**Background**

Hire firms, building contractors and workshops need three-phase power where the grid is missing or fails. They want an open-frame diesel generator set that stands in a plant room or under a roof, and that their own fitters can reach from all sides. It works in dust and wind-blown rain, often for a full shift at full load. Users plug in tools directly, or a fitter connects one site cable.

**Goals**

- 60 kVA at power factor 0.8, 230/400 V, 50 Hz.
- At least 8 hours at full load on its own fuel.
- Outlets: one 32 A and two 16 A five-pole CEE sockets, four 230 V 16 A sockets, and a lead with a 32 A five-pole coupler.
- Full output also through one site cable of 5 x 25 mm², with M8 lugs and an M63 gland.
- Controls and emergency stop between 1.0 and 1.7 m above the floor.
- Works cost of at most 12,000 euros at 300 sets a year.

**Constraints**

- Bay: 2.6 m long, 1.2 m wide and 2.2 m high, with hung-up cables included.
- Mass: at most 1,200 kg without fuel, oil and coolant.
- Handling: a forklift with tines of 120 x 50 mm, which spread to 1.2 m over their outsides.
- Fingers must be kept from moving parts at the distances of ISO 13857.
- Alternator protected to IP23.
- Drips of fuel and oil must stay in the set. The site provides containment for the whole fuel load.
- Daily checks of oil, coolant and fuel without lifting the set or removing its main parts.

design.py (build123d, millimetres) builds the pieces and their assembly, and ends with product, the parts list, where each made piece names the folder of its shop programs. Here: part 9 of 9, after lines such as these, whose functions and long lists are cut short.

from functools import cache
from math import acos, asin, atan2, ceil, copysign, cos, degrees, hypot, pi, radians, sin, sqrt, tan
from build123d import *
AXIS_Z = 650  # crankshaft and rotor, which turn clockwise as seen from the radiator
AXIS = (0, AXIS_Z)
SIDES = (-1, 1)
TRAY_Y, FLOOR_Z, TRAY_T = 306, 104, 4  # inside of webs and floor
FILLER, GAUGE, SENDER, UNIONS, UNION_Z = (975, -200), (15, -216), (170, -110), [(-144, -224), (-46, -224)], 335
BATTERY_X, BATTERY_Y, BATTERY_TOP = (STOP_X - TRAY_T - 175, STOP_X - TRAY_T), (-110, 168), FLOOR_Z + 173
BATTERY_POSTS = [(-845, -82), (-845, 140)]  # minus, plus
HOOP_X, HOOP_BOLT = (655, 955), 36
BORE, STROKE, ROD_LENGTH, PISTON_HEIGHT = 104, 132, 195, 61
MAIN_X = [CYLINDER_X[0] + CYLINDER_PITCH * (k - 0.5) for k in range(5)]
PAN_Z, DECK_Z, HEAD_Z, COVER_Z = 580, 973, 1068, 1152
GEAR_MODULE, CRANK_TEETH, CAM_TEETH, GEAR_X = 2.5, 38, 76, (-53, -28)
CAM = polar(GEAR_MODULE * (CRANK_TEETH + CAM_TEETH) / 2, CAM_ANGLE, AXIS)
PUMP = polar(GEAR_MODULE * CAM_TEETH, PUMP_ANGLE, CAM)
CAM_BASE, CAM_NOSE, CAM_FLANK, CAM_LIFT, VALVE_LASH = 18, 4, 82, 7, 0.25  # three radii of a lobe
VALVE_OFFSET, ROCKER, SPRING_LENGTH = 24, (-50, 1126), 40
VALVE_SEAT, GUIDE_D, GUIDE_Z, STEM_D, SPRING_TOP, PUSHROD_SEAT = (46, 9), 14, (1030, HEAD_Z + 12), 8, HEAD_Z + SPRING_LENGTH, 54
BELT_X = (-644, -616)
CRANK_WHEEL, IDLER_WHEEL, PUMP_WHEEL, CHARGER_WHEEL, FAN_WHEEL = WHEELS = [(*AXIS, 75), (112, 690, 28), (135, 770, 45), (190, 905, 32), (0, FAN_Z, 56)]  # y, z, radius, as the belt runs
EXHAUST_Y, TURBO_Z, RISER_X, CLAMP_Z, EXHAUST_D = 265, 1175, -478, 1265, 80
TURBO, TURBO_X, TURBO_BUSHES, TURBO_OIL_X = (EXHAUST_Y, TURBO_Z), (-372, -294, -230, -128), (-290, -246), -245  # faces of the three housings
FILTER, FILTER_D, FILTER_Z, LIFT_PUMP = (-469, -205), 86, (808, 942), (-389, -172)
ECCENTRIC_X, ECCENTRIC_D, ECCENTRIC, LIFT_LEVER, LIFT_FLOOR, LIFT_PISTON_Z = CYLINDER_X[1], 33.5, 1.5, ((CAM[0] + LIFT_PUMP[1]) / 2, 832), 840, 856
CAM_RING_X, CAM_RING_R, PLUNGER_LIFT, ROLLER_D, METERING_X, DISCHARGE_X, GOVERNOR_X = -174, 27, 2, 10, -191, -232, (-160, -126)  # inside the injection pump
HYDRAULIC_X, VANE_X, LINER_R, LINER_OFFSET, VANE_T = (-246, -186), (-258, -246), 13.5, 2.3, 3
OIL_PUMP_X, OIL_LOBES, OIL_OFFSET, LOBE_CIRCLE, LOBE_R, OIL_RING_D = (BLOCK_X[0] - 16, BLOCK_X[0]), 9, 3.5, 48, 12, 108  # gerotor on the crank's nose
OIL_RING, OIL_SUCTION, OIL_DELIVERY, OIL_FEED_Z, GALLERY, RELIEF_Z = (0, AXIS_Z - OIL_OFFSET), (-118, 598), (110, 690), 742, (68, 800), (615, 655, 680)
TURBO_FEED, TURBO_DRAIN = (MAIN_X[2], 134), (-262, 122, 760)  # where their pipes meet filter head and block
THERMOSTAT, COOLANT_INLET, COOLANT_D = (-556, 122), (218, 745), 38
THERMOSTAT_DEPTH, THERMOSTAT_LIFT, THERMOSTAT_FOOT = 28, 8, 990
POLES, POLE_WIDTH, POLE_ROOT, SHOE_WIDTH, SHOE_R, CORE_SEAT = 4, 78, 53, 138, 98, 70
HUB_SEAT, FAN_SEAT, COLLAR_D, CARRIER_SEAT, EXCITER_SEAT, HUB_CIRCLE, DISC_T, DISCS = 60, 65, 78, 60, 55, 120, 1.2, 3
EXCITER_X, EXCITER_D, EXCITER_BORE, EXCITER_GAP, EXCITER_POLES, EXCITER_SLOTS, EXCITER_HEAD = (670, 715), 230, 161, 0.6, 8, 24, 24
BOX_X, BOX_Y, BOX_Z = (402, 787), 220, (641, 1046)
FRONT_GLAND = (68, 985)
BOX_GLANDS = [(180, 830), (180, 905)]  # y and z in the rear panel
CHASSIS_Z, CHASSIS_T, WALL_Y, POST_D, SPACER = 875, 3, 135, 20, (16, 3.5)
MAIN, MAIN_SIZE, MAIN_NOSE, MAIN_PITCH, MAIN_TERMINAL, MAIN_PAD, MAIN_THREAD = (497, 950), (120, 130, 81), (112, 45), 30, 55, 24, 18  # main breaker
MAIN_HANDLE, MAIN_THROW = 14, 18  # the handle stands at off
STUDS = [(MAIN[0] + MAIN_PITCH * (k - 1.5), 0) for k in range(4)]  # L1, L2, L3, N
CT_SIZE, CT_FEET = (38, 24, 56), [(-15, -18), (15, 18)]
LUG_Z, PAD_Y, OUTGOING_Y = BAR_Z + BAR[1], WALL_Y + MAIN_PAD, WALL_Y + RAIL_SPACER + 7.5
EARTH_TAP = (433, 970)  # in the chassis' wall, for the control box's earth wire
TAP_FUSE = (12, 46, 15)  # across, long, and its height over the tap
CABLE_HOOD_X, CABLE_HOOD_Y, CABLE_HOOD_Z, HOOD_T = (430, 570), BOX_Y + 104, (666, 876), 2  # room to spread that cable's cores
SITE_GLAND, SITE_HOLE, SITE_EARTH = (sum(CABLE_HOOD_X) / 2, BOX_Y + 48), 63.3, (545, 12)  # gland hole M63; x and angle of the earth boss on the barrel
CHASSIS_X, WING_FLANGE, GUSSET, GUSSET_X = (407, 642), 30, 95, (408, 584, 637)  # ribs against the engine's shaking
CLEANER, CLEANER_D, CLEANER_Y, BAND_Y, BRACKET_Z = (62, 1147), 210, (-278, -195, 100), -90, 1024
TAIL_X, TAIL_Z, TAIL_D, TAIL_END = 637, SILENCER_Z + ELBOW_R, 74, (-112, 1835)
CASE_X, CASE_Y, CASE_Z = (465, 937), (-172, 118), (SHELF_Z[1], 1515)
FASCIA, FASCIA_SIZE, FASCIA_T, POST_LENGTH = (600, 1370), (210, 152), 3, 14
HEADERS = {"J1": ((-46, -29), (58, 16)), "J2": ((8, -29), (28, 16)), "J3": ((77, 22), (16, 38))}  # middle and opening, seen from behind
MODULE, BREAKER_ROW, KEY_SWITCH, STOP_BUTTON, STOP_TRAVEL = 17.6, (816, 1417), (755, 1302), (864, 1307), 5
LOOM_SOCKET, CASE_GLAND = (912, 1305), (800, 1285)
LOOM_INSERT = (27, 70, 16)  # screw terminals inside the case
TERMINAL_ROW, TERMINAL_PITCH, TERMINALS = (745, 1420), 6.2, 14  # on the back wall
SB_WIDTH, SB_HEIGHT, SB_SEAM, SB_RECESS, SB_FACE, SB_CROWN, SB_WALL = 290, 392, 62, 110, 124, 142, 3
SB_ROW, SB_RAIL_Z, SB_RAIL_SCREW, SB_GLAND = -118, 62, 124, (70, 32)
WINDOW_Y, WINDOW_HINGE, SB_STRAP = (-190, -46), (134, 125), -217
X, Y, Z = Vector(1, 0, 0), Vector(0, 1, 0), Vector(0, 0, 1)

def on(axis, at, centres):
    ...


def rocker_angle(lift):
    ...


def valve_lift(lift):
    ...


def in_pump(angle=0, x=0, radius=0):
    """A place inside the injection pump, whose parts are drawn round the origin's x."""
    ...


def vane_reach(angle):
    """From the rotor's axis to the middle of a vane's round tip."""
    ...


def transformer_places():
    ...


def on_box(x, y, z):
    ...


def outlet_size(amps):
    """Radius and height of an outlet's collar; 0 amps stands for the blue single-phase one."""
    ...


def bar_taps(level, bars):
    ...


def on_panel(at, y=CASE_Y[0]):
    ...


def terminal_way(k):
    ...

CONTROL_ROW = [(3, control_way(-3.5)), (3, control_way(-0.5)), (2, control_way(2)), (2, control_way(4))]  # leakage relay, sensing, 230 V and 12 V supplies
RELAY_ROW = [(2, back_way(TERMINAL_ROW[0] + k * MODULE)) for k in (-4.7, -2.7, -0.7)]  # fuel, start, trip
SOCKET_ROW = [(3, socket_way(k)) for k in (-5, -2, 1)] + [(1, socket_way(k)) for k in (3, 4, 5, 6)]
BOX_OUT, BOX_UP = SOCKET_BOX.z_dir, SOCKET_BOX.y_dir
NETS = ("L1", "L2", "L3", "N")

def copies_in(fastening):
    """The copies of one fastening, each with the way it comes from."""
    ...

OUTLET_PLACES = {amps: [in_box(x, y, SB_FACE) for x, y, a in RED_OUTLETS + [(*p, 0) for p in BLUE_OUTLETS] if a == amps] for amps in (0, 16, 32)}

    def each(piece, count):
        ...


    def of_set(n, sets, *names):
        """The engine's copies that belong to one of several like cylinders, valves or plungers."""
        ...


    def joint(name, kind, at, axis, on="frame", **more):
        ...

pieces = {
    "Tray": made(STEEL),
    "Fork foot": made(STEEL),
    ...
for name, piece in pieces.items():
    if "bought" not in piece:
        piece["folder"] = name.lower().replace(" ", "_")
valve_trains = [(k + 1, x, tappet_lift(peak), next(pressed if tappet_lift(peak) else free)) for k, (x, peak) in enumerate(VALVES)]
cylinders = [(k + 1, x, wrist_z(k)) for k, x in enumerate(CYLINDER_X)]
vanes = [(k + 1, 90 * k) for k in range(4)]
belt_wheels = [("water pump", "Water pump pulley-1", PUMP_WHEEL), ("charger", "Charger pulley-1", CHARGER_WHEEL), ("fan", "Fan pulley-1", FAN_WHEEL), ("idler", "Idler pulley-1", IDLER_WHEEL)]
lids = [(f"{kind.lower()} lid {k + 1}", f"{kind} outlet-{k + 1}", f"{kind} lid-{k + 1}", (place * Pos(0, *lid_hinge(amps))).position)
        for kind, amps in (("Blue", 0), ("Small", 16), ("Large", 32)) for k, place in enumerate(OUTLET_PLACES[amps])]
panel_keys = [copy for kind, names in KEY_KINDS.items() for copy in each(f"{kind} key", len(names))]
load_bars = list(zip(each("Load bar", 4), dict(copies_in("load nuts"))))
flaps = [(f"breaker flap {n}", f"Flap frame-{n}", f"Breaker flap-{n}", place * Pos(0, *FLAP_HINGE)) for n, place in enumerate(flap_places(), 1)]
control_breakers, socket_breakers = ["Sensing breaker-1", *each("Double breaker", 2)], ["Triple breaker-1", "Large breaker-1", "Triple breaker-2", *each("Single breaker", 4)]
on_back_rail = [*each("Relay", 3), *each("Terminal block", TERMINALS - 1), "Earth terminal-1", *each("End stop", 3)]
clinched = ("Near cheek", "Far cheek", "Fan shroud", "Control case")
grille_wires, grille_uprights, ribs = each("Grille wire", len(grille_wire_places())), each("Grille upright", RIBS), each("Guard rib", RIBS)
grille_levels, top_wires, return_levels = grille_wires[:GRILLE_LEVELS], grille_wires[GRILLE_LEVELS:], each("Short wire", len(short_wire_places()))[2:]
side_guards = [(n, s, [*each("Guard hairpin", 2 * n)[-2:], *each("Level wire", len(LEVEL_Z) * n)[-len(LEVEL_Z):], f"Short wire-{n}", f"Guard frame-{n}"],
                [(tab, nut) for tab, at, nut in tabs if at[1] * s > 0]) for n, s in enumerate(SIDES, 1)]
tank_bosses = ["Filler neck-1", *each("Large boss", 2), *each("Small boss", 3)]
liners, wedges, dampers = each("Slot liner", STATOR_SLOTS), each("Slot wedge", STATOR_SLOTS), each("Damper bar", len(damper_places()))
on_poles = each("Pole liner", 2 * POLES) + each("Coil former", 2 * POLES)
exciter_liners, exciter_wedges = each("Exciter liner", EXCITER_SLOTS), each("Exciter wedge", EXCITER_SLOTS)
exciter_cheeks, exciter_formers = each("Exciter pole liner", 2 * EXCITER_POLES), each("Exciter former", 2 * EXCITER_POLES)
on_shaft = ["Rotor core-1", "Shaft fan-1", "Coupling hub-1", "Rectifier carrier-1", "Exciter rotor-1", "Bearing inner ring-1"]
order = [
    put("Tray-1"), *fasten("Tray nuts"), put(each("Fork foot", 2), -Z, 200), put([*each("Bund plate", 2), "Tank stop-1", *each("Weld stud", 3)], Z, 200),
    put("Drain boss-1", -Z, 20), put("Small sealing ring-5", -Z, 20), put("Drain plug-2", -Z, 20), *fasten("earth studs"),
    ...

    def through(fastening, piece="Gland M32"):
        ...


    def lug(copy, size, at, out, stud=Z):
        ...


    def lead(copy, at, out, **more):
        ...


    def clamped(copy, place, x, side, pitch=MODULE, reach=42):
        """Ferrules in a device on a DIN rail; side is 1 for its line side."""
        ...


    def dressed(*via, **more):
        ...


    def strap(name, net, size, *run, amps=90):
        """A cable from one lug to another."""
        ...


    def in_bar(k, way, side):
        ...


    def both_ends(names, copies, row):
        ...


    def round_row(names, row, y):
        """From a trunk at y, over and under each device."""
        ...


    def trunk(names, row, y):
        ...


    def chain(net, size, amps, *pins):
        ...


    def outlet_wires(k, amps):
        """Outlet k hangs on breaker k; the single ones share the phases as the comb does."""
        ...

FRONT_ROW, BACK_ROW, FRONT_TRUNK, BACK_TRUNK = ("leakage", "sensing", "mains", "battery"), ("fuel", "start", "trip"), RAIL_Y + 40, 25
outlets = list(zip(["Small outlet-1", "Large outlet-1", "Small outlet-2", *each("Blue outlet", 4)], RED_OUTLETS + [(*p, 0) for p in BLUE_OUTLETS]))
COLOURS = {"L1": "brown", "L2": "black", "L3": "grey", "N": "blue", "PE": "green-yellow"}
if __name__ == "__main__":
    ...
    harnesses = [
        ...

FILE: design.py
        {"name": "Sensing loom", "after": "Earth terminal-1",
         "ends": {**{net: lead(fuse, at + (0, -TAP_FUSE[1], TAP_FUSE[2]), -Y) for net, fuse, at in zip(NETS, each("Tap fuse", 3), bar_taps(1, range(3)))}, "N": lug("Bus bar-4", 4, *bar_taps(1, [3]), Z, -Y),
                  **{f"ct{k + 1}": {"on": copy, "by": "ferrule", "at": place.position + Z * CT_SIZE[2], "out": Z, "row": place.x_axis.direction, "pitch": 10}
                     for k, (copy, place) in enumerate(zip([*each("Current transformer", 3), "Leakage transformer-1"], transformer_places()))},
                  "PE": lug("Chassis-1", 4, on("Y", WALL_Y - CHASSIS_T, [EARTH_TAP])[0], Z, -Y), "trip": lead("Main breaker-1", (MAIN[0] + MAIN_SIZE[0] / 2, PAD_Y, MAIN[1] + 30), X),
                  "flash": {"board": "Regulator board-1", "ref": "J4", "out": -X}, "x": clamped("Terminal block-7", terminal_way(0), 0, -1, TERMINAL_PITCH, 24)},
         "holds": {"out": through("front panel"), "in": through("control case"), "hoop": {"tie": "Inner hoop-1", "at": (HOOP_X[0], 309, 1131), "along": (1, -0.1, 0.5)},
                   **{f"y{k + 1}": {"at": (x - 30, *FRONT_GLAND), "along": X} for k, (x, _) in enumerate(STUDS)}},
         "runs": [dressed("out", "y1", "y2", "y3", "y4"), *[dressed(f"y{k + 1}", (x - 10, 48, 988), (x - 3, 30, 1004), net) for k, (net, (x, _)) in enumerate(zip(NETS[:3], STUDS))],
                  dressed("y4", (STUDS[3][0] - 4, 80, 1008), (STUDS[3][0], 94, 1032), "N"),
                  dressed("y1", (430, 115, 1000), "PE"), *[dressed(f"y{k}", f"ct{k}") for k in (1, 2, 3)], dressed("y4", (585, 25, 982), "ct4"), dressed("y4", (565, 85, 1000), (585, 130, 1020), (582, 155, 995), "trip"),
                  dressed("y4", (556, 40, 1000), (570, -30, 990), (572, -84, 950), (585, -85, 908), "flash", cover="sleeve"),
                  dressed("out", (325, 110, 985), (325, 200, 990), (365, 255, 1005), (470, 280, 1058), "hoop", (775, 250, 1235), "in", cover="conduit 16"), dressed("in", (800, 50, 1300), (800, 60, 1340), "x")],
         "wires": [*[[net, f"{net}.1", f"x.{k + 1}", f"1.5 mm2 {COLOURS[net]} 600 V", 0.1] for k, net in enumerate(NETS)],
                   *[[f"I{k}", f"ct{k}.1", f"x.{k + 4}", "1.5 mm2 white", 4.4] for k in (1, 2, 3)], *[["I0", f"ct{k}.2", to, "1.5 mm2 black", 4.4] for k, to in ((1, "x.8"), (2, "ct1.2"), (3, "ct2.2"))],
                   *[[f"LEAK{k}", f"ct4.{k}", f"x.{k + 8}", "1 mm2 violet", 0.01] for k in (1, 2)], ["TRIP", "trip.1", "x.11", "1 mm2 red", 2], ["0V", "trip.2", "x.12", "1 mm2 black", 2],
                   ["FUEL", "flash.1", "x.13", "1 mm2 red", 0.5], ["0V", "flash.2", "x.12", "1 mm2 black", 0.5], ["PE", "PE.1", "x.14", "2.5 mm2 green-yellow"]]},
        {"name": "Panel loom", "after": "@breaker row",
         "ends": {**both_ends(FRONT_ROW, ["Leakage relay-1", *control_breakers], CONTROL_ROW), **both_ends(BACK_ROW, each("Relay", 3), RELAY_ROW),
                  **{ref: {"board": "Controller board-1", "ref": ref, "out": Y} for ref in HEADERS}, "x": clamped("Terminal block-7", terminal_way(0), 0, 1, TERMINAL_PITCH, 24),
                  **{name: {"on": f"{name.title()} switch-1", "by": "ferrule", "at": on_panel(at, CASE_Y[0] + 42).position, "out": Y, "row": X, "pitch": 4.5} for name, at in (("key", KEY_SWITCH), ("stop", STOP_BUTTON))},
                  "engine": {"on": "Loom socket-1", "by": "ferrule", "at": on_panel(LOOM_SOCKET, CASE_Y[1] - LOOM_INSERT[2]).position, "out": -Y, "row": Z, "pitch": 6.7}},
         "holds": {**trunk(FRONT_ROW, CONTROL_ROW, FRONT_TRUNK), **trunk(BACK_ROW, RELAY_ROW, BACK_TRUNK), "fork": {"at": (695, FRONT_TRUNK + 16, BREAKER_ROW[1]), "along": X}},
         "runs": [dressed("fork", *FRONT_ROW, cover="ties"), dressed("fork", (610, -45, TERMINAL_ROW[1]), (610, 10, TERMINAL_ROW[1]), *BACK_ROW, cover="ties"),
                  *round_row(FRONT_ROW, CONTROL_ROW, FRONT_TRUNK), *round_row(BACK_ROW, RELAY_ROW, BACK_TRUNK), dressed("trip", (775, 30, 1445), (798, 60, 1490), "x"),
                  *[dressed("fork", (FASCIA[0] - u + 14, FRONT_TRUNK + 2, FASCIA[1] + v), ref, cover="ties") for ref, ((u, v), _) in HEADERS.items()],
                  dressed("leakage", (765, -62, 1390), (755, -75, 1305), "key"), dressed("mains", (865, -62, 1390), (864, -75, 1310), "stop"), dressed("battery", (910, -60, 1400), (912, 10, 1308), "engine", cover="ties")],
         "wires": [*[wire for k, net in enumerate(NETS[:3], 1) for pins in ((f"x.{k}", f"sensing in.{k}"), (f"sensing out.{k}", f"J3.{k}")) for wire in chain(net, f"1.5 mm2 {COLOURS[net]} 600 V", 0.1, *pins)],
                   *chain("L1", "1.5 mm2 brown 600 V", 0.1, "sensing in.1", "mains in.1"), *chain("L1", "1.5 mm2 brown 600 V", 0.1, "mains out.1", "leakage in.1"),
                   *chain("N", "1.5 mm2 blue 600 V", 0.1, "x.4", "mains in.2"), *chain("N", "1.5 mm2 blue 600 V", 0.1, "mains out.2", "leakage in.2", "J3.4"),
                   *[[net, f"x.{k + 4}", f"J2.{k}", "1.5 mm2 white", 4.4] for k, net in enumerate(("I1", "I2", "I3", "I0"), 1)], *[[f"LEAK{k}", f"x.{k + 8}", f"leakage out.{k}", "1 mm2 violet", 0.01] for k in (1, 2)],
                   *chain("BAT", "2.5 mm2 red", 12, "battery in.1", "engine.7", "battery in.2"), *chain("0V", "1.5 mm2 black", 2, "stop.4", "engine.2", "x.12", "engine.8"),
                   *[["0V>GND", pin, "J1.2", "1 mm2 black", 0.5] for pin in ("engine.8", "engine.6")],
                   *chain("CONTROL", "1.5 mm2 red", 2, "key.1", "battery out.1", "leakage in.3", "trip in.2"), *chain("+12V", "1 mm2 red", 0.5, "J1.1", "key.2", "trip in.1"),
                   *chain("POWER", "2.5 mm2 red", 12, "battery out.2", "stop.1"), *chain("ARMED", "2.5 mm2 red", 12, "stop.2", "start in.2"),
                   *chain("ARMED", "1.5 mm2 red", 2, "start in.2", "fuel in.2", "start in.1", "fuel in.1"),
                   *[[f"{name.upper()}_COIL", f"{name} out.1", f"J1.{k}", "1 mm2 orange", 0.2] for k, name in enumerate(BACK_ROW, 3)],
                   ["FUEL", "fuel out.2", "engine.1", "1.5 mm2 red", 2], ["FUEL", "fuel out.2", "x.13", "1 mm2 red", 0.5], ["START", "start out.2", "engine.3", "2.5 mm2 white", 10], *chain("TRIP", "1 mm2 red", 2, "leakage out.3", "trip out.2", "x.11"),
                   *[[net, pin, f"J1.{k}", "1 mm2 grey", 0.1] for k, (net, pin) in enumerate((("STOP", "stop.3"), ("OIL", "engine.4"), ("HEAT", "engine.9"), ("LEVEL", "engine.5"), ("CHARGE", "engine.10")), 6)]]},

        {"name": "Outlet wiring", "after": "Earth bar-1",
         "ends": {"N": in_bar(0, 4, -1), "PE": in_bar(1, 5, -1), **{f"breaker {k}": clamped(copy, place, 0, -1) for k, (copy, (_, place)) in enumerate(zip(socket_breakers, SOCKET_ROW))},
                  **{f"outlet {k}": {"on": copy, "by": "ferrule", "at": on_box(x, y, SB_FACE - 26), "out": -BOX_OUT, "row": Y, "pitch": 9} for k, (copy, (x, y, _)) in enumerate(outlets)}},
         "holds": {name: {"at": on_box(x, -235, 60), "along": Y} for name, x in (("left", -60), ("middle", 20), ("right", 75))},
         "runs": [dressed("left", "middle", "right", cover="ties"), dressed("left", on_box(-95, -240, 36), "N"), dressed("middle", on_box(34, -252, 54), on_box(22, -264, 36), on_box(10, -240, 26), "PE"),
                  *[dressed(fork, f"breaker {k}") for k, fork in enumerate(["left"] + ["middle"] * 3 + ["right"] * 3)],
                  *[[fork, 130 if amps else 215, on_box(x, y - 25, 45), f"outlet {k}"] for k, (fork, (_, (x, y, amps))) in enumerate(zip(("left", "middle", "right", "left", "left", "middle", "right"), outlets))]],
         "wires": [wire for k, (_, (_, _, amps)) in enumerate(outlets) for wire in outlet_wires(k, amps)]},
        strap("Battery plus", "+12V", "50 mm2 black", "starter plus", 950, (-215, 330, 700), (-300, 250, 520), (-520, 150, 440), (-700, 145, 370), "plus post"),
        strap("Battery minus", "0V", "50 mm2 black", "starter minus", 830, (-320, 200, 530), (-520, 155, 480), (-610, 90, 420), (-680, -60, 345), "minus post"),
        strap("Charger lead", "+12V", "16 mm2 silicone red", "charge in", 350, (-280, 270, 870), (-420, 290, 900), "charge out"),
    ]

    product = {
        "name": "Open-frame diesel generator set, 60 kVA",
        "yearly": 300,
        "pieces": pieces,
        "bodies": {
            "frame": ["Tray-1"],
            "crank": ["Crankshaft-1", "Crank gear-1", "Crank pulley-1", "Inner oil rotor-1", "Flywheel-1", *each("Flywheel bolt", 8),
                      "Rotor shaft-1", *on_shaft, *each("Shaft key", 4), *each("Field coil", 4), *each("Coupling disc", DISCS), "Pressure plate-1",
                      *each("Damper plate", 2), *dampers, *on_poles, *each("Coil brace", POLES), "Varistor-1", "Circlip-1", "Exciter winding-1", *exciter_liners, *exciter_wedges, *each("Diode plate", 2),
                      *[copy for fastening in ("hub", "rectifier", "discs") for copy, _ in copies_in(fastening)]],
            "camshaft": ["Camshaft-1", "Cam gear-1"],
            "injection pump": ["Pump rotor-1", "Pump gear-1", *each("Flyweight", 4), "Governor sleeve-1"],
            **{f"plunger {n}": of_set(n, 2, "Pump plunger", "Roller shoe", "Cam roller") for n in (1, 2)},
            **{f"vane {n}": [f"Vane-{n}"] for n, _ in vanes},
            **{piece.lower(): [f"{piece}-1"] for piece in ("Lift rod", "Lift lever", "Lift piston")},
            "oil pump": ["Outer oil rotor-1"],
            "water pump": ["Water pump pulley-1", "Impeller-1"],
            "charger": ["Charger pulley-1"],
            "fan": ["Fan pulley-1", "Fan-1", "Pulley bearing-1"],
            "idler": ["Idler pulley-1", "Pulley bearing-2"],
            "turbocharger": ["Turbine wheel-1", "Compressor wheel-1"],
            "thermostat": ["Thermostat valve-1"],
            **{f"rod {n}": of_set(n, 4, "Connecting rod", "Rod cap", "Rod bolt", "Rod shell") for n, _, _ in cylinders},
            **{f"piston {n}": of_set(n, 4, "Piston", "Wrist pin", "Wrist clip", "Compression ring", "Scraper ring") for n, _, _ in cylinders},
            **{f"{names[0].lower()} {n}": of_set(n, 8, *names) for n, *_ in valve_trains for names in (["Tappet", "Pushrod"], ["Rocker"], ["Valve", "Valve retainer"])},
            "emergency stop": ["Stop mushroom-1"],
            "key": ["Switch key-1"],
            "main breaker": ["Main toggle-1"],
            "window": ["Window-1"],
            **{name: [lid] for name, _, lid, _ in lids + flaps},
        },
        "joins": [
            *[["Tray-1", copy, "weld"] for copy in [*each("Fork foot", 2), *each("Bund plate", 2), "Tank stop-1", "Drain boss-1"]],  # MIG fillets, where no other kind is named
            *[["Tray-1", copy, "weld"] for copy in each("Weld stud", 3)],  # stud gun
            ["Fuel tank-1", "Tray-1", "rests"], ["Tank pad-1", "Front bearer-1", "glue"], ["Tank pad-2", "Rear bearer-1", "glue"],
            *[["Fuel tank-1", copy, "weld"] for copy in tank_bosses],  # spin welds
            *[[clip, hose, "clamp"] for clip, hose in zip(each("Fuel hose clip", 4), ["Feed hose-1", "Return hose-1"] * 2)],
            *[[tie, hose, "tie"] for tie in each("Hose tie", 3) for hose in ("Feed hose-1", "Return hose-1")],
            ["Minus clamp-1", "Battery-1", "clamp"], ["Plus clamp-1", "Battery-1", "clamp"],
            ["Feed hose-1", "Lift pump-1", "press"], ["Feed hose-1", "Tank union-1", "press"], ["Return hose-1", "Injection pump-1", "press"], ["Return hose-1", "Tank union-2", "press"],
            *[["Barrel-1", copy, "weld"] for copy in ["Front ring-1", "Rear ring-1", "Air baffle-1", "Alternator foot-1", "Lifting lug-1", *each("Panel standoff", 2), *each("Board standoff", 3), *each("Chassis post", 2)]],
            ["Alternator foot-1", "Sole plate-1", "weld"], *[["Chassis-1", copy, "weld"] for copy in each("Chassis gusset", len(GUSSET_X))],
            ["Breaker panel-1", "Cable hood-1", "weld"], ["Cable hood-1", "Hood wall-1", "weld"], ["Breaker panel-1", "Hood wall-1", "weld"],  # TIG, tight all round
            ["Bearing seal-1", "Bearing outer ring-1", "press"], ["Bearing seal-1", "End bracket-1", "press"],
            *[[copy, "Barrel-1", "press"] for copy in ["Stator core-1", *each("Stator pin", 2)]], ["Exciter stator-1", "End bracket-1", "press"],
            *[["Rotor shaft-1", copy, "press"] for copy in on_shaft],
            *[[copy, "Stator core-1", "glue"] for copy in liners + wedges], *[["Stator winding-1", copy, "glue"] for copy in liners],  # varnish, as on the poles and in the exciter
            *[[copy, "Exciter rotor-1", "glue"] for copy in exciter_liners + exciter_wedges], *[["Exciter winding-1", copy, "glue"] for copy in exciter_liners],
            *[[bar, plate, "weld"] for bar in dampers for plate in each("Damper plate", 2)],  # TIG
            *[[copy, "Rotor core-1", "glue"] for copy in each("Pole liner", 2 * POLES)],
            *[[copy, f"Field coil-{k // 2 % POLES + 1}", "glue"] for k, copy in enumerate(on_poles)],
            *[[brace, coil, "glue"] for brace, coil in zip(each("Coil brace", POLES), each("Field coil", POLES))],
            ["Circlip-1", "Rotor shaft-1", "snap"], ["Lead grommet-1", "Barrel-1", "snap"], ["Blanking plug-1", "Cable hood-1", "snap"],
            *[[copy, "Chassis-1", "press"] for copy in each("Clinch standoff", 4)], *[[nut, bar, "press"] for bar, nut in load_bars],
            *[[f"{way} breaker-1", "Outgoing rail-1", "snap"] for way in ("Feeder", "Lead")],
            *[[copy, "Exciter stator-1", "glue"] for copy in exciter_cheeks],
            *[[copy, f"Exciter coil-{k // 2 % EXCITER_POLES + 1}", "glue"] for k, copy in enumerate(exciter_cheeks + exciter_formers)],
            *[[nut, f"{piece}-1", "press"] for piece in ("Tray", "Front bearer", "Rear bearer", *clinched) for nut, _ in copies_in(f"{piece} nuts")],
            *[["Radiator cradle-1", copy, "weld"] for copy in each("Radiator arm", 2)], ["Bottom guard-1", "Pulley guard-1", "weld"], ["Edge trim-1", "Bottom guard-1", "glue"],
            *[[clip, hose, "clamp"] for clip, hose in zip(each("Coolant hose clip", 5) + each("Air hose clip", 2), ["Top hose-1"] * 2 + ["Bottom hose-1"] * 2 + ["Top hose-1"] + ["Air hose-1"] * 2)],
            *[[tie, held, "tie"] for tie in ("Hose tie-4", "Hose tie-5") for held in ("Overflow hose-1", "Guard uprights-1")],
            # The guards' wires are resistance-welded where they cross, and so are the tabs to the frames.
            *[[a, b, "weld"] for these, those in ((grille_levels, grille_uprights), (top_wires, ribs), (return_levels, ["Guard frame-1", "Guard return-1"])) for a in these for b in those],
            *[[wire, f"Guard uprights-{n}", "weld"] for n, _, levels, _ in side_guards for wire in levels],
            *[join for n, _, _, own in side_guards for tab, (nut, _) in own for join in ([tab, f"Guard frame-{n}", "weld"], [nut, tab, "press"])],
            ["Top hose-1", "Radiator-1", "press"], ["Top hose-1", "Thermostat housing-1", "press"], ["Bottom hose-1", "Radiator-1", "press"], ["Bottom hose-1", "Engine block-1", "press"],
            ["Air hose-1", "Cleaner body-1", "press"], ["Air hose-1", "Compressor housing-1", "press"], ["Overflow hose-1", "Radiator-1", "press"], ["Carrier grip-1", "Carrier-1", "press"],
            *[[f"{end} pipe-1", copy, "weld"] for n, end in ((1, "Inlet"), (2, "Outlet")) for copy in (f"Silencer end-{n}", f"Baffle-{n}")],  # TIG
            *[[sleeve, copy, "weld"] for sleeve, copy in zip(each("Pipe sleeve", 3), [*each("Silencer end", 2), "Inlet flange-1"])],
            ["Inlet pipe-1", "Inlet flange-1", "weld"], ["Outlet pipe-1", "Weld elbow-1", "weld"], ["Weld elbow-1", "Outlet flange-1", "weld"],
            *[["Silencer shell-1", copy, "weld"] for copy in [*each("Silencer end", 2), "Silencer stay-1"]],
            *[[half, flange, "clamp"] for half in each("Clamp half", 2) for flange in ("Inlet flange-1", "Exhaust elbow-1")],
            *[[tube, foot, "weld"] for tube, foot in zip(["Inner hoop-1"] * 2 + ["Outer hoop-1"] * 2, each("Hoop foot", 4))], ["Outer hoop-1", "Crossbar-1", "weld"],
            *[[plug, "Carrier-1", "press"] for plug in each("Tube plug", 2)],
            *[[copy, "Controller board-1", "solder"] for copy in ["Display-1", *panel_keys]],
            *[[copy, "Fascia-1", "glue"] for copy in ("Fascia foil-1", "Fascia seal-1")], ["Cover seal-1", "Control front-1", "glue"], ["Cover seal-2", "Control case-1", "glue"],
            ["Box strap-1", "Carrier-1", "tie"],
            *[[copy, "Control rail-1", "snap"] for copy in ["Leakage relay-1", *control_breakers]],
            *[[copy, "Control rail-2", "snap"] for copy in on_back_rail],
            *[[copy, "Socket rail-1", "snap"] for copy in socket_breakers],
        ],
        "joints": [
            joint("crank", "hinge", (MAIN_X[2], *AXIS), X),
            joint("camshaft", "hinge", (MAIN_X[2], *CAM), X),
            joint("injection pump", "hinge", (-120, *PUMP), X),
            *[joint(f"plunger {n}", "slide", in_pump(0, CAM_RING_X, 8 * s).position, Z * s, on="injection pump", range=[0, PLUNGER_LIFT]) for n, s in ((1, 1), (2, -1))],
            *[joint(f"vane {n}", "slide", in_pump(a, sum(VANE_X) / 2, 9).position, in_pump(a).z_axis.direction, on="injection pump", range=[vane_reach(end) - vane_reach(a) for end in (180, 0)]) for n, a in vanes],
            joint("lift rod", "slide", (ECCENTRIC_X, CAM[0], 810), Z, range=[-ECCENTRIC, ECCENTRIC]),
            joint("lift lever", "hinge", (ECCENTRIC_X, *LIFT_LEVER), X, range=[s * degrees(asin(ECCENTRIC / (CAM[0] - LIFT_LEVER[0]))) for s in SIDES]),
            joint("lift piston", "slide", (*LIFT_PUMP, LIFT_PISTON_Z), -Z, range=[-ECCENTRIC, ECCENTRIC]),
            joint("oil pump", "hinge", (sum(OIL_PUMP_X) / 2, *OIL_RING), X),
            joint("turbocharger", "hinge", (TURBO_DRAIN[0], *TURBO), X, holds_by="load"),
            joint("thermostat", "slide", (*THERMOSTAT, HEAD_Z), -Z, range=[0, THERMOSTAT_LIFT], holds_by="load"),
            *[joint(name, "hinge", (sum(BELT_X) / 2, *wheel[:2]), X) for name, _, wheel in belt_wheels],
            *[joint(f"rod {n}", "hinge", (x, 0, z - ROD_LENGTH), X, on="crank") for n, x, z in cylinders],
            *[joint(f"piston {n}", "slide", (x, 0, z), Z, range=[AXIS_Z + ROD_LENGTH + s * STROKE / 2 - z for s in SIDES]) for n, x, z in cylinders],
            *[joint(f"tappet {n}", "slide", (x, CAM[0], 820), Z, range=[-lift, CAM_LIFT - lift]) for n, x, lift, _ in valve_trains],
            *[joint(f"rocker {n}", "hinge", (x, *ROCKER), -X, range=[-rocker_angle(lift), rocker_angle(CAM_LIFT) - rocker_angle(lift)]) for n, x, lift, _ in valve_trains],
            *[joint(f"valve {n}", "slide", (x, 0, 1050), -Z, range=[-valve_lift(lift), valve_lift(CAM_LIFT) - valve_lift(lift)]) for n, x, lift, _ in valve_trains],
            joint("emergency stop", "slide", on_panel(STOP_BUTTON).position, Y, range=[0, STOP_TRAVEL], holds_by=["Stop switch-1", "Stop mushroom-1"]),
            joint("key", "hinge", on_panel(KEY_SWITCH).position, Y, range=[0, 90], holds_by=["Key switch-1", "Switch key-1"]),
            joint("main breaker", "slide", (MAIN[0], WALL_Y + MAIN_SIZE[2], MAIN[1]), Z, range=[0, MAIN_THROW], holds_by=["Main breaker-1", "Main toggle-1"]),
            joint("window", "hinge", on_box(WINDOW_HINGE[0], SB_ROW, WINDOW_HINGE[1]), BOX_UP, range=[0, 185], holds_by="hand"),
            *[joint(name, "hinge", at, -Y, range=[0, 95], holds_by=[outlet, lid]) for name, outlet, lid, at in lids],
            *[joint(name, "hinge", hinge.position, -hinge.x_axis.direction, range=[0, 95], holds_by=[frame, flap]) for name, frame, flap, hinge in flaps],
        ],
        "loops": [{"between": [f"rod {n}", f"piston {n}"], "at": (x, 0, z), "axis": X} for n, x, z in cylinders],
        "couples": [
            {"follows": "camshaft", "drive": "crank", "ratio": -CRANK_TEETH / CAM_TEETH, "between": ["Cam gear-1", "Crank gear-1"]},
            {"follows": "injection pump", "drive": "camshaft", "ratio": -1, "between": ["Pump gear-1", "Cam gear-1"]},
            {"follows": "oil pump", "drive": "crank", "ratio": (OIL_LOBES - 1) / OIL_LOBES, "between": ["Outer oil rotor-1", "Inner oil rotor-1"]},
            *[{"follows": name, "drive": "crank", "between": [pulley, "Crank pulley-1"], "belt": "Belt-1", "crossed": wheel == IDLER_WHEEL} for name, pulley, wheel in belt_wheels],
        ],
        "followers": [
            *[{"joint": f"{piece.lower()} {n}", "between": [f"{piece}-{n}", pusher], "toward": -1}
              for n, *_ in valve_trains for piece, pusher in (("Tappet", "Camshaft-1"), ("Rocker", f"Pushrod-{n}"), ("Valve", f"Rocker-{n}"))],
            *[{"joint": piece.lower(), "between": [f"{piece}-1", f"{pusher}-1"], "toward": -1} for piece, pusher in (("Lift rod", "Camshaft"), ("Lift lever", "Lift rod"), ("Lift piston", "Lift lever"))],
            *[{"joint": f"plunger {n}", "between": [f"Cam roller-{n}", "Cam ring-1"], "toward": 1} for n in (1, 2)],  # the fuel's pressure pushes plungers and vanes outward
            *[{"joint": f"vane {n}", "between": [f"Vane-{n}", "Vane liner-1"], "toward": 1} for n, _ in vanes],
        ],
        "springs": [
            *[{"copy": spring, "from": ["frame", (x, 0, HEAD_Z)], "to": [f"valve {n}", (x, 0, SPRING_TOP - valve_lift(lift))]} for n, x, lift, spring in valve_trains],
            {"copy": "Lift spring-1", "from": ["frame", (*LIFT_PUMP, LIFT_FLOOR)], "to": ["lift piston", (*LIFT_PUMP, LIFT_PISTON_Z)]},
            {"copy": "Thermostat spring-1", "from": ["frame", (*THERMOSTAT, HEAD_Z - THERMOSTAT_DEPTH)], "to": ["thermostat", (*THERMOSTAT, HEAD_Z - 2)]},
        ],
        "drives": [{"joint": "crank", "by": ["Engine block-1", "Crankshaft-1"], "rated": 375, "peak": 410, "speed": 9000, "brake": False}],  # 59 kW at 1500 rpm
        "harnesses": harnesses,
        "order": order,
        "show": [
            {"move": {"key": 90}, "seconds": 0.5},
            {"move": {"crank": 1260, "turbocharger": 3150, "thermostat": THERMOSTAT_LIFT}, "seconds": 3.5, "steady": True},
            {"move": {"crank": 1440, "turbocharger": 3600, "main breaker": MAIN_THROW}, "seconds": 0.5, "steady": True},
            {"move": {"window": 100, "large lid 1": 90, "blue lid 1": 90}, "seconds": 1},
            {"move": {"emergency stop": STOP_TRAVEL}, "seconds": 0.5},
        ],
        "spec": {
            "grams": 1000000,
            "volts": 400, "amps": 87, "hz": 50, "watts": 48000, "ka": 0.8, "watts_lost": 5000, "cooling": "IC01", "ip": "IP23",
            "hot": {"Exhaust manifold-1": 500, "Turbine housing-1": 500, "Exhaust elbow-1": 420, "Inlet pipe-1": 380, "Silencer shell-1": 250, "Tailpipe-1": 250},
            "flows": [{"of": "exhaust gas", "bar": 0.05, "in": (RISER_X, EXHAUST_Y, CLAMP_Z - 10), "out": (TAIL_END[0] + 10, EXHAUST_Y, TAIL_END[1]), "bore": 60},
                      {"of": "air", "bar": 0.05, "in": (CLEANER[0], CLEANER_Y[2] - 10, CLEANER[1]), "out": (TURBO_X[3] - 12, *TURBO), "bore": 55},
                      {"of": "diesel fuel", "bar": 0.3, "in": (*UNIONS[0], FLOOR_Z + 24), "out": (LIFT_PUMP[0] + 22, LIFT_PUMP[1] - 22, 894), "bore": 4},
                      {"of": "diesel fuel", "bar": 0.3, "in": (-215.5, PUMP[0] - 58, PUMP[1] + 64), "out": (*UNIONS[1], FLOOR_Z + 24), "bore": 4},
                      {"of": "water", "bar": 1, "in": (*THERMOSTAT, 1120), "out": (-580, *COOLANT_INLET), "bore": 2.5}],  # through the radiator's tubes
            "mates": [["Flywheel housing-1", "SAE housing 3"], ["Adaptor-1", "SAE adaptor 3"], ["Flywheel-1", "SAE flywheel 11.5"], ["Coupling disc-3", "SAE disc 11.5"],
                      ["Small outlet-1", "CEE 16 5 socket", (OUTLET_PLACES[16][0] * Pos(0, 0, outlet_size(16)[1])).position, BOX_OUT],
                      ["Large outlet-1", "CEE 32 5 socket", (OUTLET_PLACES[32][0] * Pos(0, 0, outlet_size(32)[1])).position, BOX_OUT],
                      ["Control rail-1", "DIN rail"], ["Double breaker-1", "DIN foot"], ["Control front-1", "22 mm hole", on_panel(STOP_BUTTON).position, -Y],
                      ["Rear panel-1", "gland hole M32", (BOX_X[1], *BOX_GLANDS[0]), X], ["Cable hood-1", "gland hole M63", (*SITE_GLAND, CABLE_HOOD_Z[0]), -Z],
                      ["Battery-1", "battery post +", (*BATTERY_POSTS[1], BATTERY_TOP), Z]],
        },
    }
